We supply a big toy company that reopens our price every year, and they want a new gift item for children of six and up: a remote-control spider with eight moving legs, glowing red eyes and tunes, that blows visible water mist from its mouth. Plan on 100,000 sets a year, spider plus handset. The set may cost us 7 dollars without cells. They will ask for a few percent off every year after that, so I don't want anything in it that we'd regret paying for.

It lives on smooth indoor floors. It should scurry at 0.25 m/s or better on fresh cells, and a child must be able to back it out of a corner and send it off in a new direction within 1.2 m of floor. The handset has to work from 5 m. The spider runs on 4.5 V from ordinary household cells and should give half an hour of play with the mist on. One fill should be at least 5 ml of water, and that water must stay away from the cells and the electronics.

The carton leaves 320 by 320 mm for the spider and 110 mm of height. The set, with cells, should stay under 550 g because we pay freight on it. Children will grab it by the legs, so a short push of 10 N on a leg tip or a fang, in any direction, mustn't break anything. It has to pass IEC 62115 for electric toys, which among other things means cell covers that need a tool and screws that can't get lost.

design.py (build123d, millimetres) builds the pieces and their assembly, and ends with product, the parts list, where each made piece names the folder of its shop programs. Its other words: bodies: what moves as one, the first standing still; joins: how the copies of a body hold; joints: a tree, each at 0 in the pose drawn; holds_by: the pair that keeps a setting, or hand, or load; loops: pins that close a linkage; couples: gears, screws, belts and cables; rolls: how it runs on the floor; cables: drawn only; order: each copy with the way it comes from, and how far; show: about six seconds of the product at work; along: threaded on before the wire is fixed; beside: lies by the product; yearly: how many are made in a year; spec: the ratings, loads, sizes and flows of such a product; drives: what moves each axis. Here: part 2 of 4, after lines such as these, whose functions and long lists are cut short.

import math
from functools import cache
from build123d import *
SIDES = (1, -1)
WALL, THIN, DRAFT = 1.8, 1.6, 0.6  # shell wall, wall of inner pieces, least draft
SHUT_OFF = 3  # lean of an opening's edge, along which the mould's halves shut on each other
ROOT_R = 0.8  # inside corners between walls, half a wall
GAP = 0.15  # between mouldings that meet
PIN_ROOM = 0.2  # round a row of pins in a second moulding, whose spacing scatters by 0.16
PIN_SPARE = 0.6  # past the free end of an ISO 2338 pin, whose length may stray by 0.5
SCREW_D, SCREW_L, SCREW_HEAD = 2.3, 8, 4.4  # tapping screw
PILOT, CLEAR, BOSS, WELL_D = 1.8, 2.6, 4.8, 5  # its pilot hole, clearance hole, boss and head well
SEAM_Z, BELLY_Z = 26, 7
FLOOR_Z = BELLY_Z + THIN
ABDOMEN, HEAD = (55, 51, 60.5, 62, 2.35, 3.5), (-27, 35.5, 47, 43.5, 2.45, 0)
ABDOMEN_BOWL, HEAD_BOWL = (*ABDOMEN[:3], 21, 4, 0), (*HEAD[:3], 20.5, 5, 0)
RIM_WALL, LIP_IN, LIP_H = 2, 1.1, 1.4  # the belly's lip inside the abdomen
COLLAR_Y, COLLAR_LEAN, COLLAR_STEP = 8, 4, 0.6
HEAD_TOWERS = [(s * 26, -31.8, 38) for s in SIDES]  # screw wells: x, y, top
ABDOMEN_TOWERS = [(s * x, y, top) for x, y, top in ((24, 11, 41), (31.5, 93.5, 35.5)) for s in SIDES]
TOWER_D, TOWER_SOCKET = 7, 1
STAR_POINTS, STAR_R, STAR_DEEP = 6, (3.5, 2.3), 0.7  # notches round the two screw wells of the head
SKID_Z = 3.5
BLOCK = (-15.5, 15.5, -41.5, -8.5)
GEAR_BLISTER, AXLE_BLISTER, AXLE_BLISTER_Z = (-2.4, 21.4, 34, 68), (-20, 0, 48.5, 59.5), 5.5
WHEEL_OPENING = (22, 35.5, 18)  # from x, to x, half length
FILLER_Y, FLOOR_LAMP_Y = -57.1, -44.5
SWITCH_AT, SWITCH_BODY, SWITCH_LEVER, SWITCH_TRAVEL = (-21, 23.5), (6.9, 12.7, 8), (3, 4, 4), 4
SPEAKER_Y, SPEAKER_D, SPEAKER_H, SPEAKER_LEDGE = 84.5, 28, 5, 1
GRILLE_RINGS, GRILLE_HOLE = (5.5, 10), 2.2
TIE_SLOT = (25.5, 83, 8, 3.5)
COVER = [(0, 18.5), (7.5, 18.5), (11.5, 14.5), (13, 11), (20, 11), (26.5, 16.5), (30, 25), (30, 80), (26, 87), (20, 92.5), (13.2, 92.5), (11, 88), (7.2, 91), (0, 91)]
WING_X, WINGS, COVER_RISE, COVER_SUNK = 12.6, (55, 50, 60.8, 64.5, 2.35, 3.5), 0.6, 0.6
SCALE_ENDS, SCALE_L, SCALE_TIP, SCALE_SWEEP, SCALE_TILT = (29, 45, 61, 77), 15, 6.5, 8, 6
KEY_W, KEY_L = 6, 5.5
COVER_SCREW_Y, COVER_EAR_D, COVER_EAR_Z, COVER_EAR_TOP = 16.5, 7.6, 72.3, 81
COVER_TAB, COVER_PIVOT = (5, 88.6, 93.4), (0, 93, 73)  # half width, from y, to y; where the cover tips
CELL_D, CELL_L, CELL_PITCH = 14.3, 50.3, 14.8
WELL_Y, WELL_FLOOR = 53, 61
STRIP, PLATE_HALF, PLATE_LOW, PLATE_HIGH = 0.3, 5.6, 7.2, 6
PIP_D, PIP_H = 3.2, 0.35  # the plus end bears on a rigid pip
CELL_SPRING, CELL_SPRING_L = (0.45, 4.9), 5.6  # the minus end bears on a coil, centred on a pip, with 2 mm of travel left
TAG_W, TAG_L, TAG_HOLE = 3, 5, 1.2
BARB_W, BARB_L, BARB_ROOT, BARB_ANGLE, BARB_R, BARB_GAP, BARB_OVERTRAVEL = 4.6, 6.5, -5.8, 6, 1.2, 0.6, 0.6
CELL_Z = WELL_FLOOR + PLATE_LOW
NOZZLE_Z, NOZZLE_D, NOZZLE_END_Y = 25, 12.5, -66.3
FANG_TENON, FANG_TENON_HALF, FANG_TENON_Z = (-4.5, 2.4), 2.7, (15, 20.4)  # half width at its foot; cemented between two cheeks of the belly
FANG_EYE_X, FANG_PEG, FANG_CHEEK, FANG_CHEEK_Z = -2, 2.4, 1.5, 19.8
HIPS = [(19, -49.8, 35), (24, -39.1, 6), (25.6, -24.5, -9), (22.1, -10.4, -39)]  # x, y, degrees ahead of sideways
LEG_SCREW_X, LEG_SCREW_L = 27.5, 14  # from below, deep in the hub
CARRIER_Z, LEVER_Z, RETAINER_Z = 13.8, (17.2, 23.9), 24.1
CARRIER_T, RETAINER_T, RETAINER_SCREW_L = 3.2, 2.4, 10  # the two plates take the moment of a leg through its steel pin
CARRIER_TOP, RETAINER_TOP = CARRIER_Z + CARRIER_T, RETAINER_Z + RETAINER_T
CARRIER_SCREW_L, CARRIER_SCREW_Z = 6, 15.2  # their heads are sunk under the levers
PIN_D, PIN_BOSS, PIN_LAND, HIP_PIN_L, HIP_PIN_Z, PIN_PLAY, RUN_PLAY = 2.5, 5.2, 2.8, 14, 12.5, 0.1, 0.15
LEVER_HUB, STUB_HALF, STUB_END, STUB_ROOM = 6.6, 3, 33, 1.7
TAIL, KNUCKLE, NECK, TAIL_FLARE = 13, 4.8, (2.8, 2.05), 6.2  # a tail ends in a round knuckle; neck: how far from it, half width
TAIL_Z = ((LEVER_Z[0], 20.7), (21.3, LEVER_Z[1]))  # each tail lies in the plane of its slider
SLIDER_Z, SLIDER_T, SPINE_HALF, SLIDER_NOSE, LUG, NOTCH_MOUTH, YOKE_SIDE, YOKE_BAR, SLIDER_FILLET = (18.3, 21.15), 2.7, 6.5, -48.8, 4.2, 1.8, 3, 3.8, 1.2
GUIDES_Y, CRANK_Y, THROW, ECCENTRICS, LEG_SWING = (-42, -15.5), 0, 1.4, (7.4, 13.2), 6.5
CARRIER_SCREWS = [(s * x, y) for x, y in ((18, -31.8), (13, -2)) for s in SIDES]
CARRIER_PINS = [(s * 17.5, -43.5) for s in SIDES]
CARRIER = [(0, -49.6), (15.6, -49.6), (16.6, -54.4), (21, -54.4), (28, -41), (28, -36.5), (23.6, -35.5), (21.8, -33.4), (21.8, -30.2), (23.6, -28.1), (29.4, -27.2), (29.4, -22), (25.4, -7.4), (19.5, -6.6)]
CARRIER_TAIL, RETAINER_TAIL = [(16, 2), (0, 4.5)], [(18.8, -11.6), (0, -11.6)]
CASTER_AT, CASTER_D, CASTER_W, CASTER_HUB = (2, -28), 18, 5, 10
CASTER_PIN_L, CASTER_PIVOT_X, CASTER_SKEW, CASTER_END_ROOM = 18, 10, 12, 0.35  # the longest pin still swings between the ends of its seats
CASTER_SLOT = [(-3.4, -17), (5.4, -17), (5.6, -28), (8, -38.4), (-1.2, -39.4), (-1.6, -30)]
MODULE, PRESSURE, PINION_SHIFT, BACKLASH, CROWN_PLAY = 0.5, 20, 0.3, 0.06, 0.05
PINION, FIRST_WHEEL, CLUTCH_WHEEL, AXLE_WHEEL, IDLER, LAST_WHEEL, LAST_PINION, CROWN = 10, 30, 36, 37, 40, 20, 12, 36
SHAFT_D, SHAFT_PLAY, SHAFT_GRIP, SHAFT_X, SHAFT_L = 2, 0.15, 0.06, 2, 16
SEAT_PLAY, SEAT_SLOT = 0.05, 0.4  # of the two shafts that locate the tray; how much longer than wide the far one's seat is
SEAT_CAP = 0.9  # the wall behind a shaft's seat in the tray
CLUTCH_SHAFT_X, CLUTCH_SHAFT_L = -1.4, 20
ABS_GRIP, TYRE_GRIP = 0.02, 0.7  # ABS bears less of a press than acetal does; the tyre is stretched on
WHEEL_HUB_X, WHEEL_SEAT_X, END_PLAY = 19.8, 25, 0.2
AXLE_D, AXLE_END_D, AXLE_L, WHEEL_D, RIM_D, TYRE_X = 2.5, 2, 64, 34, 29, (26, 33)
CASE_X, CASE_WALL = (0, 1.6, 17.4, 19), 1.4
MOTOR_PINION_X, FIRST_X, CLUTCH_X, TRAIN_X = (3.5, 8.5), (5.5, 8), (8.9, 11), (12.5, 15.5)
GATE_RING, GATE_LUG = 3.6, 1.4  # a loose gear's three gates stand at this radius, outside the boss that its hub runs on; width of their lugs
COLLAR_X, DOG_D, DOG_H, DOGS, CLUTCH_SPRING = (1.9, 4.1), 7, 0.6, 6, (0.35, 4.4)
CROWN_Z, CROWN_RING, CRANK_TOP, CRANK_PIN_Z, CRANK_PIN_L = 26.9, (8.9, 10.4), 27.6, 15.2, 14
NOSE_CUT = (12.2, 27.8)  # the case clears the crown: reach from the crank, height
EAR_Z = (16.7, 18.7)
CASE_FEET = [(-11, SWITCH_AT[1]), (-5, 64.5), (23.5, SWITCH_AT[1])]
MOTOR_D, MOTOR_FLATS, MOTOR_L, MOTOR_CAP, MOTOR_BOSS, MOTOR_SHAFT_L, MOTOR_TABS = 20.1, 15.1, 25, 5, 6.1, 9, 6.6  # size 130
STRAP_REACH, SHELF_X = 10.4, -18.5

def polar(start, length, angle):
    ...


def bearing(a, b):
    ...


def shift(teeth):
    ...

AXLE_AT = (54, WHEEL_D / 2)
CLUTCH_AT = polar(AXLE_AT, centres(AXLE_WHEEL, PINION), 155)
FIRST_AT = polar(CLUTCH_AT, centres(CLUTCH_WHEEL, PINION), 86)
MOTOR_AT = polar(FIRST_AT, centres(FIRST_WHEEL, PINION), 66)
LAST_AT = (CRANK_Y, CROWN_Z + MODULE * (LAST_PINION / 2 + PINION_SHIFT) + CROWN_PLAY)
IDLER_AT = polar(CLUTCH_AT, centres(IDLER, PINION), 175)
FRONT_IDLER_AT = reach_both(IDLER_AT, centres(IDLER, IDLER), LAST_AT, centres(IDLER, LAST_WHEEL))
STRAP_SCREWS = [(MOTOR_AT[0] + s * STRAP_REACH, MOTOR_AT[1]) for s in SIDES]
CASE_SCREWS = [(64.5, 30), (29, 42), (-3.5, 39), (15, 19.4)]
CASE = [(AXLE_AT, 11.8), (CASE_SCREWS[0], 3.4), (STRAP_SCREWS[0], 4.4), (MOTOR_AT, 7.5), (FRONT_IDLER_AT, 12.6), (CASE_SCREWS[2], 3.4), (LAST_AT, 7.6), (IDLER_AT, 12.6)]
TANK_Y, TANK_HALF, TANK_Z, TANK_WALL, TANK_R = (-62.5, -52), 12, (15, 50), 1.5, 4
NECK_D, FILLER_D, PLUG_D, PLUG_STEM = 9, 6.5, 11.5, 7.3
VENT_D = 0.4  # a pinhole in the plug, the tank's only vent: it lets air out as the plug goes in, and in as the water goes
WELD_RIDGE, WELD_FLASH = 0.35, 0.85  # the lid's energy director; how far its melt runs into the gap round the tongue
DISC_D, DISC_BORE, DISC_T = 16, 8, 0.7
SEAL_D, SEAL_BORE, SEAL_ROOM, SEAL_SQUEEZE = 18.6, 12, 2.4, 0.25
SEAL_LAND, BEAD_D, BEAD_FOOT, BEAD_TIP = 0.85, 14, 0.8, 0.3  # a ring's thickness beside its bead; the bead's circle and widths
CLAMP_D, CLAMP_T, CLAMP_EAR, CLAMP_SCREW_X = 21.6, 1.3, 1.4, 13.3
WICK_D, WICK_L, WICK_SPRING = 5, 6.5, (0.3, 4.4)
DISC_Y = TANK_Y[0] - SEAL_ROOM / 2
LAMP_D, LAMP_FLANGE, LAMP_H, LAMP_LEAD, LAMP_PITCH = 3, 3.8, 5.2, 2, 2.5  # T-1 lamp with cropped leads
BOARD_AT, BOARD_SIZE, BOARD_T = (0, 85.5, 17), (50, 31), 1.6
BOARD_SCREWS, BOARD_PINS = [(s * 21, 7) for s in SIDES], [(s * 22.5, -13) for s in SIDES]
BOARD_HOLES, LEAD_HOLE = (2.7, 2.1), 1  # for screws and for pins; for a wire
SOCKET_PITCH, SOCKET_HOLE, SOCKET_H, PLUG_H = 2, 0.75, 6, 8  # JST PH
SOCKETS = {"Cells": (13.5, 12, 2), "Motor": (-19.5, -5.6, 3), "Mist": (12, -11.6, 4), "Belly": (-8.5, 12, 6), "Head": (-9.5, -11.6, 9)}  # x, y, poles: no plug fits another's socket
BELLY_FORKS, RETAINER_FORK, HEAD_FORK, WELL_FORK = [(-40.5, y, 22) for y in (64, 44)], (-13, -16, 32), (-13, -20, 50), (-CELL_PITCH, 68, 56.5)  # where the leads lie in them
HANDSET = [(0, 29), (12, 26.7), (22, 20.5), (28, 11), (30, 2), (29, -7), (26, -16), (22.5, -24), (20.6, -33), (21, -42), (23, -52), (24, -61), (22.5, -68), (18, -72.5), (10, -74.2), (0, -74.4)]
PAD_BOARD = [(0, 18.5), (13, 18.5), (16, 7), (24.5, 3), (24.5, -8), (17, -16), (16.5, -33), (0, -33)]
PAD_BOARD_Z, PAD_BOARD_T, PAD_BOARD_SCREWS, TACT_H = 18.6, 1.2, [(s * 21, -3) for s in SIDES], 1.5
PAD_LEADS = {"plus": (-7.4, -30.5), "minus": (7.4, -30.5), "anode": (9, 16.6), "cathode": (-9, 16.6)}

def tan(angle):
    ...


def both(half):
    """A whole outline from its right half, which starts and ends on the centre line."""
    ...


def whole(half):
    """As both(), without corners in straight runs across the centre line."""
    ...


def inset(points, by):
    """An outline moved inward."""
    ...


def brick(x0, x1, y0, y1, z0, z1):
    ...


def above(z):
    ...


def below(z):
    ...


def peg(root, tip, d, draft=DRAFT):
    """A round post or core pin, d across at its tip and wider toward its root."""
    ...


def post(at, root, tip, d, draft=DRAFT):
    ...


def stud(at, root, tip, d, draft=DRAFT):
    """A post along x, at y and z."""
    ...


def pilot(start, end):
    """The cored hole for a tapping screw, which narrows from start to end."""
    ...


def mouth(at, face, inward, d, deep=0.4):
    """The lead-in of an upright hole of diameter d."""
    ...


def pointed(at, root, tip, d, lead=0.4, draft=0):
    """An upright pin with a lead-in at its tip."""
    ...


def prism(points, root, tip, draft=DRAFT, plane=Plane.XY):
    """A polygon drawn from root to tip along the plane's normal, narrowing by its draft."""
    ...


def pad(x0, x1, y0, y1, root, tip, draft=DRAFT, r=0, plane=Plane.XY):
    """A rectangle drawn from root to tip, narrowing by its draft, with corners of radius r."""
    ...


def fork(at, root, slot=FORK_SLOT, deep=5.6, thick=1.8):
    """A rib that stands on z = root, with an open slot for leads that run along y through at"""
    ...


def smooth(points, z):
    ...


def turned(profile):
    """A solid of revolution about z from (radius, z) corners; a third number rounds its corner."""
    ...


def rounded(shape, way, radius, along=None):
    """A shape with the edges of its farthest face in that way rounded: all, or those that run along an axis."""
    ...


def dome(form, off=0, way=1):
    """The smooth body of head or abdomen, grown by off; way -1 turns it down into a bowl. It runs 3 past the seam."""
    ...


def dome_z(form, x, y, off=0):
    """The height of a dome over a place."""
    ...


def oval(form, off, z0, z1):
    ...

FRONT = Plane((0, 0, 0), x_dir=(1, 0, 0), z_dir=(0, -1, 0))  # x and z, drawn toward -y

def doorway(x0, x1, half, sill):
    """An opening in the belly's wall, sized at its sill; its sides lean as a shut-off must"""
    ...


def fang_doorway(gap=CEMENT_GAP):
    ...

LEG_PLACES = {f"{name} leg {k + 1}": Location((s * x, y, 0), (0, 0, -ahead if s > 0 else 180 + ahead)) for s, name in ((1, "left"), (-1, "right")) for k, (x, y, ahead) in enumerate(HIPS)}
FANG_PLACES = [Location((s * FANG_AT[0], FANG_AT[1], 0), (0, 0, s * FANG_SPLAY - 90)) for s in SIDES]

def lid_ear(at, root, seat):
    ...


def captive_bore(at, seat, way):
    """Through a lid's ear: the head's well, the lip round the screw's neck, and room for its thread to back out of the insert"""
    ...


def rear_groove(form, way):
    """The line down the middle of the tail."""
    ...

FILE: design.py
def make_back_cover():
    ear, (tab, tab_from, tab_to) = (0, COVER_SCREW_Y), COVER_TAB
    with BuildPart() as cover:
        add(dome(ABDOMEN, COVER_RISE) & pad(-WING_X - 1, WING_X + 1, 5, 98, 62, 95))
        add([dome(WINGS) & pad(*sorted((s * WING_X, s * 36)), 6, 97, 61, 95, 1.2) for s in SIDES])
        for end in SCALE_ENDS:  # each scale rises toward its rear edge, where a key ties it to the next
            start, wide, foot = end - 21, WING_X + 1.5, dome_z(ABDOMEN, 0, end - SCALE_L, COVER_RISE)
            tilted = dome(ABDOMEN, COVER_RISE + 0.3).rotate(Axis((0, end - SCALE_L, foot), (1, 0, 0)), SCALE_TILT)
            add(tilted & prism([(-wide, start), (wide, start), (wide, end - SCALE_SWEEP), (SCALE_TIP, end), (-SCALE_TIP, end), (-wide, end - SCALE_SWEEP)], 66, 96, 1.5))
            add(dome(ABDOMEN, COVER_RISE + 1.2) & pad(-KEY_W / 2 - 0.6, KEY_W / 2 + 0.6, end - 3, end + KEY_L, 78, 96, 3))
        add(prism(inset(whole(COVER), -0.1), 60, 96, 0.55), mode=Mode.INTERSECT)
        add(dome(ABDOMEN, -COVER_SUNK + 0.05), mode=Mode.SUBTRACT)
        add(lid_ear(ear, COVER_EAR_TOP, COVER_EAR_Z))
        add(captive_bore(ear, COVER_EAR_Z, 1), mode=Mode.SUBTRACT)
        riser = pad(-tab, tab, tab_from, COVER[-1][1] - 0.05, 86, 70) & dome(ABDOMEN, 0)  # the tab hooks under the shell
        add(riser.fuse(pad(-tab + 0.3, tab - 0.3, tab_from + 0.8, tab_to, 70, 86) & dome(ABDOMEN, -WALL - 0.25)).cut(dome(ABDOMEN, -WALL - 1.6)))
        for s in SIDES:  # ribs that keep the cells down
            add(pad(-19, 19, WELL_Y + s * 12 - 0.7, WELL_Y + s * 12 + 0.7, 92, CELL_Z + CELL_D / 2 + 0.3, 0.55) & dome(ABDOMEN, 0))
    return cover.part


# ---------------------------------------------------------------- belly

def bowls(off, floor):
    """Head and abdomen below the seam, cut flat at floor."""
    return dome(HEAD_BOWL, off, -1).fuse(dome(ABDOMEN_BOWL, off, -1)).cut(below(floor))


def blisters(less=0.0):
    """What stands out under the belly; less gives the rooms in them."""
    rows = [(BLOCK, SKID_Z, 5, 14), (GEAR_BLISTER, SKID_Z, 2.6, 4), (AXLE_BLISTER, AXLE_BLISTER_Z, 2.6, 4)]
    return [pad(x0 + less, x1 - less, y0 + less, y1 - less, BELLY_Z + 0.5 + less, z + less, draft, r - less) for (x0, x1, y0, y1), z, r, draft in rows]


def caster_sweep(x):
    """How far the front wheel's pin swings ahead at x."""
    return (CASTER_PIVOT_X - x) * tan(CASTER_SKEW)


CASTER_ENDS = (CASTER_AT[0] - CASTER_PIN_L / 2, CASTER_AT[0] + CASTER_PIN_L / 2)


def caster_pockets():
    """The two seats of the front wheel's pin in plan: a narrow one, and a wedge"""
    y, r, (x0, x1) = CASTER_AT[1], SHAFT_D / 2, CASTER_ENDS
    wide, near, far = r / math.cos(math.radians(CASTER_SKEW)), x1 + CASTER_END_ROOM, x0 - CASTER_END_ROOM
    return [[(x1 - 3.5, y - r - 0.6), (CASTER_PIVOT_X, y - r - 0.1), (near, y - r - 0.1), (near, y + r + 0.3), (CASTER_PIVOT_X, y + r + 0.1), (x1 - 3.5, y + r + 0.1)],
            [(far, y - wide - caster_sweep(far)), (x0 + 4, y - wide - caster_sweep(x0 + 4)), (x0 + 4, y + r), (far, y + r)]]


def leg_gaps():
    """Openings in the belly's wall for legs, fangs and snout."""
    gaps = [place * doorway(4.8, 17, STUB_HALF + STUB_ROOM, LEVER_Z[0] - 0.6) for place in LEG_PLACES.values()]
    gaps += [place * fang_doorway() for place in FANG_PLACES]
    return gaps + [prism([(-9, 8.9), (9, 8.9), (10.3, 16), (11.3, 30), (-11.3, 30), (-10.3, 16)], 65.8, 90, 0, FRONT)]


def fang_socket(root):
    """Two cheeks and a seat between them, which stand on the belly's floor and wall"""
    x0, half = FANG_TENON[0], FANG_TENON_HALF + FANG_CHEEK
    cheeks = [pad(x0, 1.4, *sorted((s * (FANG_TENON_HALF - 0.2), s * (half + 0.1))), root, FANG_CHEEK_Z) for s in SIDES]
    return pad(FANG_EYE_X - FANG_PEG / 2 - 0.3, FANG_EYE_X + FANG_PEG / 2 + 0.3, -half + 1, half - 1, root, FANG_TENON_Z[0]).fuse(*cheeks).cut(fang_doorway())


def make_belly():
    root, pin_z, (x0, x1), y = FLOOR_Z - 0.8, CASTER_D / 2, CASTER_ENDS, CASTER_AT[1]
    towers, (sx, sy), (sw, sl, _) = HEAD_TOWERS + ABDOMEN_TOWERS, SWITCH_AT, SWITCH_BODY
    board = lambda p: (BOARD_AT[0] + p[0], BOARD_AT[1] + p[1])
    bosses = [(p, CARRIER_Z, CARRIER_SCREW_Z - CARRIER_SCREW_L) for p in CARRIER_SCREWS]  # place, top, tip of the screw
    bosses += [(p, EAR_Z[0], EAR_Z[1] - SCREW_L) for p in CASE_FEET] + [(board(p), BOARD_AT[2], BOARD_AT[2] + BOARD_T - SCREW_L) for p in BOARD_SCREWS]
    pins = [(p, CARRIER_Z, CARRIER_T - 0.4, 2, 3.5) for p in CARRIER_PINS] + [(board(p), BOARD_AT[2], BOARD_T + 0.6, 1.9, 3.4) for p in BOARD_PINS]
    star = [polar((0, 0), STAR_R[k % 2], k * 180 / STAR_POINTS) for k in range(2 * STAR_POINTS)]
    with BuildPart() as inside:
        add([post(t, root, t[2], TOWER_D, 0.5) for t in towers] + [post(p, root, z, BOSS) for p, z, _ in bosses])
        add([post(p, root, z, seat) for p, z, _, _, seat in pins] + [pointed(p, z - 1, z + h, d) for p, z, h, d, _ in pins])
        add([place * s for place in FANG_PLACES for s in (fang_socket(root), pointed((FANG_EYE_X, 0), FANG_TENON_Z[0] - 1, FANG_TENON_Z[1], FANG_PEG))] + [fork(at, root) for at in BELLY_FORKS])
        add(below(SEAM_Z - 4).cut(bowls(-1, BELLY_Z)), mode=Mode.SUBTRACT)
    with BuildPart() as belly:
        add(bowls(0, BELLY_Z).cut(above(SEAM_Z)))
        add(blisters())
        add(oval(ABDOMEN, -LIP_IN, SEAM_Z - 0.5, SEAM_Z + LIP_H) & brick(-60, 60, COLLAR_Y + 5, 130, 0, 99))
        add(rear_groove(ABDOMEN_BOWL, -1) & brick(-9, 9, 102, 130, 0, SEAM_Z + 0.01), mode=Mode.SUBTRACT)
        add([bowls(-RIM_WALL, FLOOR_Z), *blisters(THIN)], mode=Mode.SUBTRACT)
        add(leg_gaps(), mode=Mode.SUBTRACT)
        add(inside.part)
        add([post((0, FILLER_Y), root, FLOOR_Z + 2.5, NECK_D + 2.8), post((0, FLOOR_LAMP_Y), root, FLOOR_Z + 2.4, LAMP_D + 2.4)])
        add([post((0, SPEAKER_Y), root, FLOOR_Z + 3.2, SPEAKER_D + 2.6), pad(sx - sw / 2 - 1.5, sx + sw / 2 + 1.5, sy - sl / 2 - 1.5, sy + sl / 2 + 1.5, root, FLOOR_Z + 5)])
        add([pad(x1 - 2.8, x1 + 1.7, y - 3, y + 2.8, SKID_Z + 1, pin_z + 1.1), pad(x0 - 1.7, x0 + 2.4, y - 6.3, y + 2.6, SKID_Z + 1, pin_z + 1.1)])
        add([prism(p, pin_z - SHAFT_D / 2 - 0.05, pin_z + 2, 0) for p in caster_pockets()], mode=Mode.SUBTRACT)
        add([post(t, 0, t[2] - TOWER_SOCKET - THIN, WELL_D - 0.2, 0.5) for t in towers] + [post(t, 20, 50, CLEAR, 0) for t in towers], mode=Mode.SUBTRACT)
        add([post(t, t[2] + 1, t[2] - TOWER_SOCKET, BOSS - 0.1, 5) for t in towers] + [pilot((*p, z + 0.1), (*p, tip - 0.8)) for p, z, tip in bosses], mode=Mode.SUBTRACT)
        add([Pos(x, y) * prism(star, BELLY_Z - 1, BELLY_Z + STAR_DEEP, 1) for x, y, _ in HEAD_TOWERS], mode=Mode.SUBTRACT)
        add([post((0, SPEAKER_Y), 20, FLOOR_Z + SPEAKER_LEDGE, SPEAKER_D + 0.2), post((0, SPEAKER_Y), 20, FLOOR_Z, SPEAKER_D - 4),
             pad(sx - sw / 2 - 0.2, sx + sw / 2 + 0.2, sy - sl / 2 - 0.2, sy + sl / 2 + 0.2, FLOOR_Z + 6, FLOOR_Z)], mode=Mode.SUBTRACT)
        openings = [prism(CASTER_SLOT, SKID_Z + THIN + 0.2, SKID_Z - 1, 1), post((0, FILLER_Y), 14, 0, NECK_D + 0.1), post((0, FLOOR_LAMP_Y), 14, 0, LAMP_D + 0.1, 0)]
        openings += [pad(*sorted((s * WHEEL_OPENING[0], s * WHEEL_OPENING[1])), AXLE_AT[0] - WHEEL_OPENING[2], AXLE_AT[0] + WHEEL_OPENING[2], 13, 2, 1, 4) for s in SIDES]
        openings += [pad(s * TIE_SLOT[0] - TIE_SLOT[2] / 2, s * TIE_SLOT[0] + TIE_SLOT[2] / 2, TIE_SLOT[1] - TIE_SLOT[3] / 2, TIE_SLOT[1] + TIE_SLOT[3] / 2, 12, 5, 1, 1.5) for s in SIDES]
        openings += [pad(sx - 2.1, sx + 2.1, sy - 4.6, sy + 4.6, FLOOR_Z + 1, BELLY_Z - 1, 1)]
        openings += [post(polar((0, SPEAKER_Y), r, 45 * k), FLOOR_Z + 0.5, BELLY_Z - 1, GRILLE_HOLE, 1) for r, count in ((0, 1), *((r, 8) for r in GRILLE_RINGS)) for k in range(count)]
        add(openings, mode=Mode.SUBTRACT)
    return belly.part


# ---------------------------------------------------------------- gear train
# Its pieces are built about z, which lies along x in the spider; heights are the x of their faces.

def gear(teeth, z0, z1):
    """Involute teeth, the first on +x."""
    alpha, r = math.radians(PRESSURE), MODULE * teeth / 2
    base, tip, root = r * math.cos(alpha), r + MODULE * (0.95 + shift(teeth)), r - MODULE * (1.25 - shift(teeth))
    involute = lambda a: math.tan(a) - a
    half = lambda at: math.degrees((math.pi / 2 + 2 * shift(teeth) * math.tan(alpha) - BACKLASH / MODULE) / teeth + involute(alpha) - involute(math.acos(min(base / at, 1))))
    flank = [(root, half(root) - 2 * (teeth < 17)), (r, half(r)), (tip, half(tip))]
    edges = []
    for k in range(teeth):
        rising, falling, following = [[Vector(*polar((0, 0), at, n * 360 / teeth + s * wide), z0) for at, wide in flank] for n, s in ((k, -1), (k, 1), (k + 1, -1))]
        edges += [Edge.make_three_point_arc(*rising), Edge.make_line(rising[2], falling[2]), Edge.make_three_point_arc(*falling[::-1]), Edge.make_line(falling[0], following[0])]
    return Solid.extrude(Face(Wire(edges)), (0, 0, z1 - z0))


def bore(d, z0, z1):
    """A through hole on the axis with a lead-in at each end."""
    return turned([(0, z0 - 1), (d / 2 + 0.2, z0 - 1), (d / 2 + 0.2, z0), (d / 2, z0 + 0.3), (d / 2, z1 - 0.3), (d / 2 + 0.2, z1), (d / 2 + 0.2, z1 + 1), (0, z1 + 1)])


def dish(teeth, face, floor, hub):
    """The recess that thins a wheel to its web."""
    rim = MODULE * teeth / 2 - 2
    return turned([(hub / 2, face), (hub / 2 + 0.1, floor), (rim - 0.1, floor), (rim, face)])


def gate_lugs(root, face):
    """Three lugs on a hub, flush with its face, that take the pin gates."""
    lug = pad(1.5, GATE_RING + GATE_LUG / 2, -GATE_LUG / 2, GATE_LUG / 2, root, face, 1, 0.6)
    return [lug.rotate(Axis.Z, 120 * k) for k in range(3)]


def make_motor_pinion():
    with BuildPart() as pinion:
        add(gear(PINION, *MOTOR_PINION_X))
        add(bore(SHAFT_D - SHAFT_GRIP, *MOTOR_PINION_X), mode=Mode.SUBTRACT)
    return pinion.part


FIRST_ENDS, IDLER_ENDS, LAST_ENDS, AXLE_GEAR_ENDS = (FIRST_X[0], CLUTCH_X[1] + 0.5), (TRAIN_X[0] - 1, TRAIN_X[1]), (CROWN_RING[0] - 0.9, TRAIN_X[1]), (TRAIN_X[0] - 1, TRAIN_X[1] + 1.5)


def make_first_gear():
    with BuildPart() as cluster:
        add([gear(FIRST_WHEEL, *FIRST_X), gear(PINION, FIRST_X[1], FIRST_ENDS[1])])
        add([bore(SHAFT_D + SHAFT_PLAY, *FIRST_ENDS), dish(FIRST_WHEEL, FIRST_X[0], FIRST_X[0] + 1, 4.6)], mode=Mode.SUBTRACT)
        add(gate_lugs(FIRST_X[0] + 1.5, FIRST_X[0]))
    return cluster.part


def dogs(play=0.0):
    """The ratchet's ridges, which point at the clutch wheel from the pinion's flange."""
    face, half = CLUTCH_X[1] + 0.05, DOG_H + 0.15 + play
    ridge = prism([(-half, face), (-0.15 - play, face - DOG_H - play), (0.15 + play, face - DOG_H - play), (half, face)], 1.9 - play, DOG_D / 2 - 0.3 + play, 0, Plane.YZ)
    return [ridge.rotate(Axis.Z, k * 360 / DOGS) for k in range(DOGS)]


def make_clutch_wheel():
    with BuildPart() as wheel:
        add(gear(CLUTCH_WHEEL, *CLUTCH_X))
        add([bore(SHAFT_D + SHAFT_PLAY, *CLUTCH_X), dish(CLUTCH_WHEEL, CLUTCH_X[0], CLUTCH_X[0] + 0.7, DOG_D + 1), *dogs(0.04)], mode=Mode.SUBTRACT)
    return wheel.part


def make_clutch_pinion():
    with BuildPart() as pinion:
        add([gear(PINION, TRAIN_X[0] - 0.6, TRAIN_X[1] + 0.5), post((0, 0), CLUTCH_X[1] + 0.05, TRAIN_X[0] - 0.6, DOG_D, 0), *dogs()])
        add(bore(SHAFT_D - SHAFT_GRIP, CLUTCH_X[1] + 0.05, TRAIN_X[1] + 0.5), mode=Mode.SUBTRACT)
    return pinion.part


def make_clutch_collar():
    z0, z1 = COLLAR_X
    with BuildPart() as collar:
        add(post((0, 0), z0, z1, 5.8, 1))
        add(bore(SHAFT_D - SHAFT_GRIP, z0, z1), mode=Mode.SUBTRACT)
    return collar.part


def coil(wire, outer, fitted):
    with BuildPart() as spring:
        with BuildSketch():
            Circle(outer / 2)
            Circle(outer / 2 - wire, mode=Mode.SUBTRACT)
        extrude(amount=fitted)
    return spring.part


CLUTCH_SPRING_L, WICK_SPRING_L = CLUTCH_X[0] - COLLAR_X[1], TANK_Y[1] - (DISC_Y + DISC_T / 2 + WICK_L)


def make_clutch_spring():
    return coil(*CLUTCH_SPRING, CLUTCH_SPRING_L)


def spur(teeth, ends, hole, hub):
    with BuildPart() as wheel:
        add(gear(teeth, *TRAIN_X))
        add(dish(teeth, TRAIN_X[1], TRAIN_X[1] - 1.4, hub), mode=Mode.SUBTRACT)
        add(post((0, 0), *ends, hub, 0))
        add(bore(hole, *ends), mode=Mode.SUBTRACT)
    return wheel.part


def make_axle_gear():
    return spur(AXLE_WHEEL, AXLE_GEAR_ENDS, AXLE_D - SHAFT_GRIP, 5)


def make_idler():
    with BuildPart() as idler:
        add(spur(IDLER, IDLER_ENDS, SHAFT_D + SHAFT_PLAY, 4.6))
        add(gate_lugs(TRAIN_X[0] + 1, TRAIN_X[1]))
    return idler.part


def make_last_gear():
    with BuildPart() as cluster:
        add([gear(LAST_WHEEL, *TRAIN_X), gear(LAST_PINION, LAST_ENDS[0], TRAIN_X[0])])
        add(bore(SHAFT_D + SHAFT_PLAY, *LAST_ENDS), mode=Mode.SUBTRACT)
    return cluster.part


CRANK_FOOT = SLIDER_Z[0] - 0.1


def make_crank():
    """Crown wheel on two opposite eccentrics, about z at its height in the spider."""
    root, tip, web = CROWN_Z - 1.35 * MODULE, CROWN_Z + MODULE, RETAINER_Z + 0.1
    sections = [[(r, s * wide, z) for s, wide, z in ((-1, foot, root), (1, foot, root), (1, top, tip), (-1, top, tip))] for r, foot, top in zip(CROWN_RING, (0.47, 0.66), (0.15, 0.1))]
    tooth = Solid.make_loft([Wire.make_polygon(s) for s in sections], ruled=True)
    with BuildPart() as crank:
        add(turned([(0, web), (CROWN_RING[1] + 0.2, web), (CROWN_RING[1] + 0.2, root), (CROWN_RING[0] - 0.3, root), (CROWN_RING[0] - 1.2, web + 1.4), (2.35, web + 1.4), (2.3, CRANK_TOP), (0, CRANK_TOP)]))
        add([tooth.rotate(Axis.Z, k * 360 / CROWN) for k in range(CROWN)])
        add([post((THROW, 0), web, SLIDER_Z[1] - 0.05, ECCENTRICS[1] - 0.03), post((-THROW, 0), SLIDER_Z[1], CRANK_FOOT, ECCENTRICS[0], 0)])
        add(post((THROW, 0), CRANK_TOP, SLIDER_Z[1] + 1.5, ECCENTRICS[1] - 3.2).cut(post((0, 0), SLIDER_Z[1], CRANK_TOP + 1, 4.7)), mode=Mode.SUBTRACT)  # cored out round the hub
        add(bore(PIN_D + PIN_PLAY, CRANK_FOOT, CRANK_TOP), mode=Mode.SUBTRACT)
    return crank.part


def meshed(phase, at, teeth, other_at, other_teeth):
    """How the other gear is turned when its teeth lie in this one's gaps."""
    line = bearing(at, other_at)
    return line + 180 + 180 / other_teeth - (phase - line) * teeth / other_teeth


LAST_TURN = 270 + 180 / LAST_PINION
FRONT_IDLER_TURN = meshed(LAST_TURN, LAST_AT, LAST_WHEEL, FRONT_IDLER_AT, IDLER)
IDLER_TURN = meshed(FRONT_IDLER_TURN, FRONT_IDLER_AT, IDLER, IDLER_AT, IDLER)
CLUTCH_TURN = meshed(IDLER_TURN, IDLER_AT, IDLER, CLUTCH_AT, PINION)
AXLE_TURN = meshed(CLUTCH_TURN, CLUTCH_AT, PINION, AXLE_AT, AXLE_WHEEL)
FIRST_TURN = meshed(CLUTCH_TURN, CLUTCH_AT, CLUTCH_WHEEL, FIRST_AT, PINION)
MOTOR_TURN = meshed(FIRST_TURN, FIRST_AT, FIRST_WHEEL, MOTOR_AT, PINION)
FIXED_SHAFTS = [(FIRST_AT, FIRST_ENDS), (IDLER_AT, IDLER_ENDS), (FRONT_IDLER_AT, IDLER_ENDS), (LAST_AT, LAST_ENDS)]


def across(at, x=0, turn=0):
    """The place of a piece whose z runs along x."""
    return Pos(x, *at) * Plane.YZ.location * Rot(0, 0, turn)


def case_body(x0, x1, less=0.0):
    """The gearcase's outline, a belt round its circles, drawn from x0 to x1 with draft."""
    pairs = list(zip(CASE, CASE[1:] + CASE[:1]))
    ways = [bearing(a, b) - math.degrees(math.acos((ra - rb) / math.dist(a, b))) for (a, ra), (b, rb) in pairs]
    wires = []
    for x, by in ((x0, less), (x1, less + abs(x1 - x0) * tan(DRAFT))):
        at, edges = lambda c, r, way: Vector(x, *polar(c, r - by, way)), []
        for k, ((a, ra), (b, rb)) in enumerate(pairs):
            edges += [Edge.make_three_point_arc(at(a, ra, ways[k - 1]), at(a, ra, ways[k - 1] + (ways[k] - ways[k - 1]) % 360 / 2), at(a, ra, ways[k])), Edge.make_line(at(a, ra, ways[k]), at(b, rb, ways[k]))]
        wires.append(Wire(edges))
    return Solid.make_loft(wires, ruled=True)


def case_foot(at, root, tip):
    """A forked ear for an upright screw."""
    x, y = at
    way = math.copysign(1, tip - root)
    fork = pad(y - CLEAR / 2 - 0.15, y + CLEAR / 2 + 0.15, EAR_Z[0] - 1, EAR_Z[1] + 1, tip + way, x - way * CLEAR / 2, plane=Plane.YZ)
    more = abs(x - root) * tan(DRAFT)
    return pad(y - 3.9, y + 3.9, EAR_Z[0] - more, EAR_Z[1] + more, root, tip, plane=Plane.YZ).cut(fork)

def make_case_plate():
    (x0, x1), shelf, pin_top = CASE_X[:2], NOSE_CUT[1] + 0.1, CRANK_PIN_Z + CRANK_PIN_L + PIN_SPARE
    groove = PIN_D / 2 + 0.03 + (1 - SHELF_X) * tan(DRAFT)
    with BuildPart() as plate:
        add(case_body(x1, x0))
        add(case_body(x1, x1 + 1.2, CASE_WALL + GAP).cut(case_body(x1 + 1.3, x1 - 0.1, CASE_WALL + GAP + 1), *[stud(p, 0, 5, BOSS + 1.4, 0) for p in CASE_SCREWS], brick(0, 5, -20, 20, 0, 34)))
        add([stud(p, x1, ends[0] - END_PLAY, BOSS) for p, ends in FIXED_SHAFTS])
        add([stud(AXLE_AT, x0, END_PLAY - WHEEL_HUB_X, 5.8), stud(CLUTCH_AT, x0, -1.5, BOSS)])
        add([stud(p, x0, -MOTOR_L + 0.05, BOSS + 0.2) for p in STRAP_SCREWS])
        add([pad(*sorted(MOTOR_AT[0] + s * (MOTOR_FLATS / 2 + by) for by in (0.12, 1.6)), MOTOR_AT[1] - 4, MOTOR_AT[1] + 4, x0, -6, plane=Plane.YZ) for s in SIDES])  # cheeks on the motor's flats
        add([case_foot(CASE_FEET[0], x1, SWITCH_AT[0] + 1.4), case_foot(CASE_FEET[1], x1, CASE_FEET[1][0] - 3.4)])
        add(pad(CRANK_Y - 11, CRANK_Y + 11, shelf, shelf + THIN, x1, SHELF_X, plane=Plane.YZ))  # a shelf keeps the leads off the crown wheel
        add(pad(CRANK_Y - 3, CRANK_Y + 3, shelf + 0.5, pin_top + THIN + 0.2, x1, SHELF_X, plane=Plane.YZ))
        add(pad(-20, CRANK_Y + NOSE_CUT[0], 0, NOSE_CUT[1], -1, 12, 0, plane=Plane.YZ), mode=Mode.SUBTRACT)
        add(pad(CRANK_Y - groove, CRANK_Y + groove, shelf - 2, pin_top + 0.25, SHELF_X - 1, PIN_D / 2 + 0.1, plane=Plane.YZ), mode=Mode.SUBTRACT)  # its flanks locate the case on the crank pin; the crank's hub keeps the crown's mesh from closing
        add([s for p, _ in FIXED_SHAFTS for s in (stud(p, 14, SHAFT_X, SHAFT_D - SHAFT_GRIP, 0), stud(p, 14, SHAFT_X + 3.3, SHAFT_D + 0.3))] + [stud(p, -3, 3, CLEAR, 0) for p in CASE_SCREWS], mode=Mode.SUBTRACT)
        add([stud(MOTOR_AT, -3, 3, MOTOR_BOSS + 0.1, 0), stud(CLUTCH_AT, -3, 3, SHAFT_D + SHAFT_PLAY, 0), stud(AXLE_AT, -21, -15, AXLE_D + 0.15, 0), stud(AXLE_AT, 2, -15.5, AXLE_D + 0.3, 0.5)], mode=Mode.SUBTRACT)
        add([s for p in STRAP_SCREWS for s in (pilot((-MOTOR_L, *p), (-15, *p)), stud(p, 2, -16, 2.2, 0.5))], mode=Mode.SUBTRACT)
    return plate.part


def crown_doorway(more=0.0):
    """The opening in the tray's wall for the crown wheel; its edges lean as a shut-off must."""
    reach, high = NOSE_CUT
    return pad(-30, CRANK_Y + reach - 0.15 + more, -10, high + 0.1 + more, reach + more, 0, -SHUT_OFF, plane=Plane.YZ)


def make_case_tray():
    _, x1, x2, x3 = CASE_X
    seat_floor = SHAFT_X + SHAFT_L + PIN_SPARE
    with BuildPart() as tray:
        add(rounded(case_body(x1, x3), (1, 0, 0), ROOT_R + CASE_WALL))
        add(rounded(case_body(x1 - 0.1, x2, CASE_WALL), (1, 0, 0), ROOT_R), mode=Mode.SUBTRACT)
        add([stud(p, x2 + 0.5, ends[1] + END_PLAY, BOSS) for p, ends in FIXED_SHAFTS] + [stud(p, x2 + 0.5, x1, BOSS - 0.2) for p in CASE_SCREWS])
        add([stud(CLUTCH_AT, x2 + 0.5, TRAIN_X[1] + 0.5 + END_PLAY, BOSS), stud(AXLE_AT, x2 + 0.5, AXLE_GEAR_ENDS[1] + END_PLAY, 5.6), case_foot(CASE_FEET[2], x3 - 0.5, CASE_FEET[2][0] + 3.4)])
        add(stud(AXLE_AT, x3 - 0.5, WHEEL_HUB_X - END_PLAY, 5.8))
        add([stud(p, x3 - 0.5, seat_floor + SEAT_CAP, BOSS) for p, _ in FIXED_SHAFTS])  # caps shut the shafts in
        add(crown_doorway(), mode=Mode.SUBTRACT)
        with BuildSketch(Plane.YZ.offset(seat_floor)):  # the first shaft locates the tray, the last clocks it in a slot, and the idlers' shafts have room
            with Locations(FIRST_AT):
                Circle((SHAFT_D + SEAT_PLAY) / 2)
            with Locations(LAST_AT):
                SlotOverall(SHAFT_D + SEAT_PLAY + SEAT_SLOT, SHAFT_D + SEAT_PLAY, rotation=bearing(LAST_AT, FIRST_AT))
            with Locations(IDLER_AT, FRONT_IDLER_AT):
                Circle((SHAFT_D + PIN_ROOM) / 2)
        extrude(amount=FIRST_ENDS[1] - seat_floor, mode=Mode.SUBTRACT)
        add([pilot((x1 - 0.1, *p), (x2 - 1.5, *p)) for p in CASE_SCREWS], mode=Mode.SUBTRACT)
        add([stud(CLUTCH_AT, 10, 21, SHAFT_D + SHAFT_PLAY, 0), stud(AXLE_AT, 10, 21, AXLE_D + 0.15, 0)], mode=Mode.SUBTRACT)
    return tray.part


def make_motor_strap():
    with BuildPart() as strap:
        add(pad(-STRAP_REACH - 3.2, STRAP_REACH + 3.2, -4.8, 4.8, 0, -THIN, 1, 3))
        add([post((0, 0), -3, 1, MOTOR_BOSS + 0.2, 0)] + [post((s * STRAP_REACH, 0), -3, 1, CLEAR, 0) for s in SIDES], mode=Mode.SUBTRACT)
    return strap.part


def shaft_profile(d, z0, z1):
    r = d / 2
    return [(0, z0), (r - 0.3, z0), (r, z0 + 0.5), (r, z1 - 0.5), (r - 0.3, z1), (0, z1)]


def axle_profile():
    half = [(AXLE_D / 2, WHEEL_SEAT_X - 0.6), (AXLE_END_D / 2, WHEEL_SEAT_X - 0.1), *shaft_profile(AXLE_END_D, 0, AXLE_L / 2)[3:]]
    return [(r, -z) for r, z in half[::-1]] + half


def make_axle():
    """Knurled for its gear and both wheels. Its ends are thinner, so that their knurls pass freely through gear and bearings."""
    return turned(axle_profile())


def make_clutch_shaft():
    """Knurled for the pinion only; wheel, spring and collar go on from the plain end."""
    return turned(shaft_profile(SHAFT_D, CLUTCH_SHAFT_X, CLUTCH_SHAFT_X + CLUTCH_SHAFT_L))


def wheel_bore():
    return [post((0, 0), WHEEL_HUB_X, AXLE_L / 2, AXLE_END_D - ABS_GRIP, 0), post((0, 0), WHEEL_HUB_X - 1, WHEEL_SEAT_X, AXLE_D + 0.05), mouth((0, 0), WHEEL_HUB_X, 1, AXLE_D + 0.1)]


def make_wheel():
    x0, x1 = TYRE_X
    r = RIM_D / 2
    with BuildPart() as wheel:
        add(turned([(0, WHEEL_HUB_X), (2.7, WHEEL_HUB_X), (2.8, x0 - 1.4, ROOT_R), (r + 1.2, x0 - 1.4), (r + 1.2, x0), (r + 0.04, x0), (r - 0.04, x1 - 0.5), (r - 0.4, x1), (r - 1.4, x1),
                    (r - 1.55, x0, ROOT_R), (2.9, x0, ROOT_R), (2.8, x1 + 0.2), (0, x1 + 0.2)]))
        with PolarLocations(0, 5):
            add(pad(2.4, r - 1, -0.55, 0.55, x0 - 0.5, x1 - 2.5))
        add(wheel_bore(), mode=Mode.SUBTRACT)
    return wheel.part


def make_plain_wheel():
    """It has no tyre, so that it slips when the front wheel steers."""
    (x0, x1), r = TYRE_X, WHEEL_D / 2
    with BuildPart() as wheel:
        add(turned([(0, WHEEL_HUB_X), (2.7, WHEEL_HUB_X), (2.8, x0, ROOT_R), (r - 0.8, x0), (r, x0 + 0.8), (r - 0.06, x1 - 0.6), (r - 0.6, x1), (r - 1.5, x1),
                    (r - 1.65, x0 + THIN, ROOT_R), (2.9, x0 + THIN, ROOT_R), (2.8, x1 + 0.2), (0, x1 + 0.2)]))
        with PolarLocations(0, 5):
            add(pad(2.4, r - 1, -0.55, 0.55, x0 + 1, x1 - 1.5))
        add(wheel_bore(), mode=Mode.SUBTRACT)
    return wheel.part


def make_tyre():
    (x0, x1), r, seat = TYRE_X, WHEEL_D / 2, (RIM_D - TYRE_GRIP) / 2
    with BuildPart() as tyre:
        with BuildSketch(Plane.XZ) as section:
            Polygon((seat, x0), (r, x0), (r, x1), (seat, x1), align=None)
            fillet(section.vertices().group_by(Axis.X)[-1], 1.2)
        revolve(axis=Axis.Z)
    return tyre.part


def make_front_wheel():
    r, w, hub = CASTER_D / 2, CASTER_W / 2, CASTER_HUB / 2
    half = [(2.1, hub), (2.2, 0.9), (r - 2.3, 0.9), (r - 2.1, w), (r - 1, w), (r - 0.2, w - 1.2)]
    with BuildPart() as wheel:
        add(turned([(0, hub), *half, (r, 0), *[(a, -z) for a, z in half[::-1]], (0, -hub)]))
        add(bore(SHAFT_D - SHAFT_GRIP, -hub, hub), mode=Mode.SUBTRACT)
    return wheel.part


# ---------------------------------------------------------------- leg linkage

def hip_lever(k):
    """Hub, stub for the thigh, and a tail in the plane of slider k. It is drawn from the face that its tail lies on."""
    (z0, z1), (neck, neck_half), hub = LEVER_Z, NECK, LEVER_HUB / 2
    (root, tip), tail_tip = (LEVER_Z[::-1], TAIL_Z[k][0]) if k else (LEVER_Z, TAIL_Z[k][1])
    tail = [(0, hub - 0.1), (TAIL_FLARE - TAIL, hub - 0.1), (neck - TAIL, neck_half), (-TAIL, neck_half)]
    with BuildPart() as lever:
        add([post((0, 0), root, tip, LEVER_HUB), pad(0.5, STUB_END, -STUB_HALF, STUB_HALF, root, tip)])
        add([prism(tail + [(x, -y) for x, y in tail[::-1]], root, tail_tip), post((-TAIL, 0), root, tail_tip, KNUCKLE - 0.03)])
        add([bore(PIN_D + PIN_PLAY, z0, z1), post((LEG_SCREW_X, 0), z0 - 1, z1 + 1, CLEAR)], mode=Mode.SUBTRACT)
        add([pad(x0, x1, -1.45, 1.45, z0 - 1, z1 - THIN) for x0, x1 in ((3.2, LEG_SCREW_X - 2.8), (LEG_SCREW_X + 2.6, STUB_END - 1.2))], mode=Mode.SUBTRACT)
    return lever.part


def make_hip_lever():
    return hip_lever(0)


def make_high_hip_lever():
    return hip_lever(1)


SLIDER_LEGS = (("left leg 1", "right leg 2", "left leg 3", "right leg 4"), ("right leg 1", "left leg 2", "right leg 3", "left leg 4"))


def slider(k):
    """A spine with a yoke for its eccentric and a notch for the knuckle of every other leg."""
    slot, notch = (ECCENTRICS[k] + RUN_PLAY) / 2, KNUCKLE + RUN_PLAY
    knuckles = [LEG_PLACES[name] * Pos(-TAIL, 0) for name in SLIDER_LEGS[k]]
    with BuildPart() as plate:
        with BuildSketch(Plane.XY.offset(SLIDER_Z[k])):
            with Locations((0, (SLIDER_NOSE + CRANK_Y) / 2)):
                RectangleRounded(2 * SPINE_HALF, CRANK_Y - SLIDER_NOSE, 2)
            with Locations((0, sum(GUIDES_Y) / 2 - 1)):
                Rectangle(2 * SPINE_HALF + 6, 12)
            for place in knuckles:
                inward = (abs(place.position.X) - 2.4) / abs(place.x_axis.direction.X)
                with Locations(place * Pos(NOTCH_MOUTH, 0)):
                    RectangleRounded(inward + NOTCH_MOUTH, notch + 2 * LUG, 2, align=(Align.MAX, Align.CENTER))
            with Locations((0, CRANK_Y)):
                RectangleRounded(2 * (slot + THROW + 0.2 + YOKE_SIDE), 2 * (slot + YOKE_BAR), 4)
            offset(amount=SLIDER_FILLET)  # out and in again rounds the inside corners
            offset(amount=-SLIDER_FILLET)
            with Locations((0, CRANK_Y)):
                RectangleRounded(2 * (slot + THROW + 0.2), 2 * slot, 3, mode=Mode.SUBTRACT)
            for place in knuckles:
                slip = THROW * abs(place.x_axis.direction.Y) + 0.3  # how far the knuckle runs along its notch
                with Locations(place * Pos(-slip - notch / 2, 0)):
                    RectangleRounded(2 * notch + slip, notch, notch / 2 - 0.2, align=(Align.MIN, Align.CENTER), mode=Mode.SUBTRACT)
            with Locations(*[(0, y) for y in GUIDES_Y]):
                SlotOverall(BOSS + 2 * THROW + 0.6, BOSS + RUN_PLAY, rotation=90, mode=Mode.SUBTRACT)
            with Locations((0, SLIDER_NOSE)):
                Rectangle(40, 10, align=(Align.CENTER, Align.MAX), mode=Mode.SUBTRACT)
        extrude(amount=SLIDER_T)
    return plate.part


def make_lower_slider():
    return slider(0)


def make_upper_slider():
    return slider(1)


HIP_PLACES = [(s * x, y) for s in SIDES for x, y, _ in HIPS]


def make_leg_carrier():
    z0, z1, (x0, x1), (cx, cy) = CARRIER_Z, CARRIER_TOP, CASTER_ENDS, CASTER_AT
    pin_top = CASTER_D / 2 + SHAFT_D / 2 + 0.1
    with BuildPart() as carrier:
        add(prism(whole(CARRIER + CARRIER_TAIL), z0, z1, 1))
        add([s for p in HIP_PLACES for s in (post(p, z1 - 0.5, LEVER_Z[0] - 0.05, PIN_BOSS, 10), post(p, z0 + 0.5, HIP_PIN_Z - 1.1, PIN_BOSS))])
        add([s for y in GUIDES_Y for s in (post((0, y), z1 - 0.5, SLIDER_Z[0] - 0.05, BOSS + 2.4), post((0, y), z1, RETAINER_Z, BOSS - 0.06))])
        add(post((0, CRANK_Y), z1 - 0.5, CRANK_FOOT - 0.05, PIN_BOSS))
        add([pad(x1 - 2.6, x1 + 0.2, cy - 2.6, cy + 2.4, z0 + 0.5, pin_top), pad(x0 - 0.2, x0 + 2.3, cy - 5.8, cy + 2.2, z0 + 0.5, pin_top)])  # they shut the front wheel's pin in
        add(pad(cx - 5, cx + 5, cy - 10.3, cy + 8.3, z1 + 1, z0 - 1, 1, 2), mode=Mode.SUBTRACT)
        add(pad(-5, 1.6, FLOOR_LAMP_Y - 2.8, FLOOR_LAMP_Y + 2.8, z0 - 1, z0 + 0.8, 5, 1.2), mode=Mode.SUBTRACT)  # room for the floor lamp's leads
        add([s for p in CARRIER_SCREWS for s in (post(p, 12, 19, CLEAR, 0), post(p, 19, CARRIER_SCREW_Z, WELL_D - 0.2))] + [post(p, 12, 19, 2.15, 0) for p in CARRIER_PINS], mode=Mode.SUBTRACT)
        add([pilot((0, y, RETAINER_Z + 0.1), (0, y, RETAINER_TOP - RETAINER_SCREW_L - 0.5)) for y in GUIDES_Y], mode=Mode.SUBTRACT)
        add([post((0, CRANK_Y), CRANK_FOOT, CRANK_PIN_Z, PIN_D - ABS_GRIP, 0), mouth((0, CRANK_Y), CRANK_FOOT - 0.05, -1, PIN_D, 0.3)], mode=Mode.SUBTRACT)
        for p in HIP_PLACES:  # a taper leads each hip pin into the straight land that grips it
            add([post(p, LEVER_Z[0], HIP_PIN_Z + PIN_LAND, PIN_D - ABS_GRIP, 2), post(p, HIP_PIN_Z + PIN_LAND, HIP_PIN_Z, PIN_D - ABS_GRIP, 0)], mode=Mode.SUBTRACT)
    return carrier.part


def make_retainer():
    z0, z1, pin_top = RETAINER_Z, RETAINER_TOP, HIP_PIN_Z + HIP_PIN_L + PIN_SPARE
    with BuildPart() as retainer:
        add(prism(whole(CARRIER + RETAINER_TAIL), z0, z1, 1))
        add([post(p, z1 - 0.5, pin_top + 1.1, PIN_BOSS - 0.3) for p in HIP_PLACES] + [fork(RETAINER_FORK, z1 - 0.5)])  # caps shut the hip pins in
        add([s for p in HIP_PLACES for s in (post(p, z0 - 1, pin_top, PIN_D + PIN_ROOM, 0), mouth(p, z0, 1, PIN_D + PIN_ROOM, 0.3))] + [post((0, y), z0 - 1, z1 + 1, CLEAR, 0) for y in GUIDES_Y], mode=Mode.SUBTRACT)
    return retainer.part


# ---------------------------------------------------------------- mist unit

def tank_body(y0, y1, less=0.0):
    """The tank's outline, drawn from y0 to y1 with draft."""
    return pad(less - TANK_HALF, TANK_HALF - less, TANK_Z[0] + less, TANK_Z[1] - less, -y0, -y1, r=TANK_R - less, plane=FRONT)


def ahead(x, y0, y1, d, draft=DRAFT):
    """A post along y at the nozzle's height."""
    return peg((x, y0, NOZZLE_Z), (x, y1, NOZZLE_Z), d, draft)


def make_tank():
    y0, y1 = TANK_Y
    with BuildPart() as tank:
        add(tank_body(y1, y0))
        add([ahead(s * CLAMP_SCREW_X, y1, y0, BOSS - 0.2) for s in SIDES] + [post((0, FILLER_Y), TANK_Z[0] + 1, BELLY_Z, NECK_D - 0.2)])
        add(rounded(tank_body(y1 + 0.1, y0 + TANK_WALL, TANK_WALL), (0, -1, 0), ROOT_R), mode=Mode.SUBTRACT)  # the outside stays square, as the seal needs the whole face
        add(ahead(0, y0 + 1, y0 + 5, WICK_D + 2.6).cut(pad(-0.9, 0.9, 15, 35, -y0 - 6, -y0 - TANK_WALL, plane=FRONT)))  # two cheeks guide the wick
        add([ahead(0, y0 + 6, y0 - 1, WICK_D + 0.25, 0.5), post((0, FILLER_Y), BELLY_Z - 1, TANK_Z[0] + 2.5, FILLER_D, 0), mouth((0, FILLER_Y), BELLY_Z, 1, FILLER_D, 0.3)], mode=Mode.SUBTRACT)
        add([pilot((s * CLAMP_SCREW_X, y0 - 0.1, NOZZLE_Z), (s * CLAMP_SCREW_X, y1 - 1.4, NOZZLE_Z)) for s in SIDES], mode=Mode.SUBTRACT)
    return tank.part


def weld_ridge():
    """The energy director that runs round the lid as moulded."""
    y, middle = TANK_Y[1], TANK_WALL / 2
    ring = lambda way: pad(-TANK_HALF + middle - way * WELD_RIDGE, TANK_HALF - middle + way * WELD_RIDGE, TANK_Z[0] + middle - way * WELD_RIDGE, TANK_Z[1] - middle + way * WELD_RIDGE,
                           -y, WELD_RIDGE - y, way * 40, TANK_R - middle + way * WELD_RIDGE, FRONT)
    return ring(1).cut(ring(-1))


def make_tank_lid(welded=True):
    y, ear = TANK_Y[1], RETAINER_TOP
    with BuildPart() as lid:
        add(tank_body(y, y + TANK_WALL))
        add(tank_body(y, y - WELD_FLASH, TANK_WALL).cut(tank_body(y - 1.3, y + 0.1, TANK_WALL + 0.5)) if welded else weld_ridge())
        add(tank_body(y, y - 1.2, TANK_WALL + 0.1).cut(tank_body(y - 1.3, y + 0.1, TANK_WALL + 1.1)))  # the tongue that locates the weld
        add(ahead(0, y, y - 2.6, WICK_SPRING[1] - 2 * WICK_SPRING[0] - 0.4, 2))
        channel = [(4.8, ear - 0.05), (4.8, ear + 5), (3.2, ear + 5), (3.2, ear + THIN + 0.05)]  # it takes the push on the plug
        add(prism(channel + [(-x, z) for x, z in channel[::-1]], -y - 1, -GUIDES_Y[0] - 5.5, 0.55, FRONT))
        add(pad(-CLEAR / 2 - 0.1, CLEAR / 2 + 0.1, ear - 1, ear + 3, -GUIDES_Y[0] - 7, -GUIDES_Y[0] + CLEAR / 2, plane=FRONT), mode=Mode.SUBTRACT)
    return lid.part


def make_disc_clamp():
    """About z, which points ahead; its rim lies on z = 0."""
    top = SEAL_ROOM + CLAMP_T
    with BuildPart() as clamp:
        add([post((0, 0), 0, top, CLAMP_D - 0.1, 1), pad(-CLAMP_SCREW_X - 2.6, CLAMP_SCREW_X + 2.6, -2.6, 2.6, 0, CLAMP_EAR, 1, 2.4)])
        add([post((0, 0), -1, SEAL_ROOM, SEAL_D + 0.6, 1), post((0, 0), top + 1, SEAL_ROOM - 0.1, NOZZLE_D - 3.5, 30), pad(-2.2, 2.2, 8, 13, -1, SEAL_ROOM, 1)], mode=Mode.SUBTRACT)
        add([post((s * CLAMP_SCREW_X, 0), -1, 3, CLEAR, 0) for s in SIDES], mode=Mode.SUBTRACT)
    return clamp.part


def make_disc_seal():
    """One of two like rings that hold the disc's rim between them. Only a narrow bead is squeezed, so the clamp's load stays light."""
    high = SEAL_ROOM / 2 + SEAL_SQUEEZE
    bead = [((BEAD_D + BEAD_FOOT) / 2, SEAL_LAND), ((BEAD_D + BEAD_TIP) / 2, high), ((BEAD_D - BEAD_TIP) / 2, high), ((BEAD_D - BEAD_FOOT) / 2, SEAL_LAND)]
    return turned([(DISC_D / 2, 0), (SEAL_D / 2, 0), (SEAL_D / 2, SEAL_LAND), *bead, (SEAL_BORE / 2, SEAL_LAND), (SEAL_BORE / 2, DISC_T / 2), (DISC_D / 2, DISC_T / 2)])


def make_mist_disc():
    with BuildPart() as disc:
        add(turned([(0, -DISC_T / 2), (DISC_D / 2, -DISC_T / 2), (DISC_D / 2, DISC_T / 2), (DISC_BORE / 2, DISC_T / 2), (DISC_BORE / 2, -0.2), (1.8, -0.2), (0, 0)]))
        add(brick(-1.8, 1.8, DISC_D / 2 - 1, DISC_D / 2 + 5, -0.1, 0.1))  # its two-pole tail
    return disc.part


def make_wick():
    return post((0, 0), 0, WICK_L, WICK_D, 0)


def make_wick_spring():
    return coil(*WICK_SPRING, WICK_SPRING_L)


def make_filler_plug():
    r = PLUG_STEM / 2
    with BuildPart() as plug:
        add(turned([(VENT_D / 2, 4.7), (0.8, 3.6), (r - 1, 3.6), (r - 0.9, -1.2), (PLUG_D / 2, -1.2), (PLUG_D / 2, 0), (r, 0), (r, 4.2), (r - 0.6, 5), (VENT_D / 2, 5)]))
        add(prism([(-2.8, 4.6), (2.8, 4.6), (1, 8.4), (-1, 8.4)], 0, -1.2, 0))  # to pull it by
    return plug.part


# ---------------------------------------------------------------- contacts and boards

BARB_BEND = math.radians(BARB_ANGLE) * (BARB_R + STRIP / 2)


def barb_slit():
    """The U that frees a bridge contact's barb in the flat."""
    end, back, w = BARB_ROOT + BARB_BEND + BARB_L, BARB_ROOT - 0.4, BARB_W / 2
    half = [(w, end), (w, back), (w + BARB_GAP, back), (w + BARB_GAP, end + BARB_GAP)]
    return half + [(-x, y) for x, y in half[::-1]]


def pips(cells):
    return [((k - (cells - 1) / 2) * CELL_PITCH, 0) for k in range(cells)]


def contact(cells):
    """A plate on z = 0 with a pip for each cell, whose axes lie at y = 0. A single one has a solder tag, a double one a barb."""
    half, turn = PLATE_HALF + (cells - 1) * CELL_PITCH / 2, math.radians(BARB_ANGLE)
    bend = lambda r, a, run=0: (BARB_ROOT + r * math.sin(a) + run * math.cos(a), r * math.cos(a) - BARB_R - run * math.sin(a))
    with BuildPart() as part:
        with BuildSketch():
            with Locations((0, (PLATE_HIGH - PLATE_LOW) / 2)):
                RectangleRounded(2 * half, PLATE_HIGH + PLATE_LOW, 0.5)
            if cells == 1:
                with Locations((0, -PLATE_LOW - TAG_L / 2 + 0.5)):
                    RectangleRounded(TAG_W, TAG_L + 1, 0.5)
                with Locations((0, -PLATE_LOW - TAG_L + 1.5)):
                    Circle(TAG_HOLE / 2, mode=Mode.SUBTRACT)
            else:
                Polygon(*barb_slit(), align=None, mode=Mode.SUBTRACT)
                with Locations((0, BARB_ROOT)):
                    Rectangle(BARB_W + 0.2, BARB_L + 0.4, align=(Align.CENTER, Align.MIN), mode=Mode.SUBTRACT)
        extrude(amount=STRIP)
        add([post(p, STRIP, STRIP + PIP_H, PIP_D, 45) for p in pips(cells)])
        add([post(p, 0, PIP_H, PIP_D, 45) for p in pips(cells)], mode=Mode.SUBTRACT)
        if cells == 2:
            with BuildSketch(Plane.YZ):
                with BuildLine():
                    for r in (BARB_R, BARB_R + STRIP):
                        ThreePointArc(bend(r, 0), bend(r, turn / 2), bend(r, turn))
                    Polyline(bend(BARB_R, turn), bend(BARB_R, turn, BARB_L), bend(BARB_R + STRIP, turn, BARB_L), bend(BARB_R + STRIP, turn))
                    Line(bend(BARB_R, 0), bend(BARB_R + STRIP, 0))
                make_face()
            extrude(amount=BARB_W / 2, both=True)
    return part.part


def make_cell_spring():
    return coil(*CELL_SPRING, CELL_SPRING_L)


def make_end_contact():
    return contact(1)


def make_bridge_contact():
    return contact(2)


def socket_pins(name):
    x, y, ways = SOCKETS[name]
    return [(x + (k - (ways - 1) / 2) * SOCKET_PITCH, y) for k in range(ways)]


def make_main_board():
    with BuildPart() as board:
        with BuildSketch():
            RectangleRounded(*BOARD_SIZE, 1)
            for places, d in (*zip((BOARD_SCREWS, BOARD_PINS), BOARD_HOLES), ([p for name in SOCKETS for p in socket_pins(name)], SOCKET_HOLE)):
                with Locations(*places):
                    Circle(d / 2, mode=Mode.SUBTRACT)
        extrude(amount=BOARD_T)
    return board.part


def make_handset_board():
    with BuildPart() as board:
        with BuildSketch():
            Polygon(*whole(PAD_BOARD)[::-1], align=None)
            for places, d in ((PAD_BOARD_SCREWS, BOARD_HOLES[0]), (PAD_LEADS.values(), LEAD_HOLE)):
                with Locations(*places):
                    Circle(d / 2, mode=Mode.SUBTRACT)
        extrude(amount=PAD_BOARD_T)
    return board.part


# ---------------------------------------------------------------- handset

def handset_body(rows, less=0.0):
    return Solid.make_loft([smooth(inset(both(HANDSET[::-1]), by + less), z) for z, by in rows])
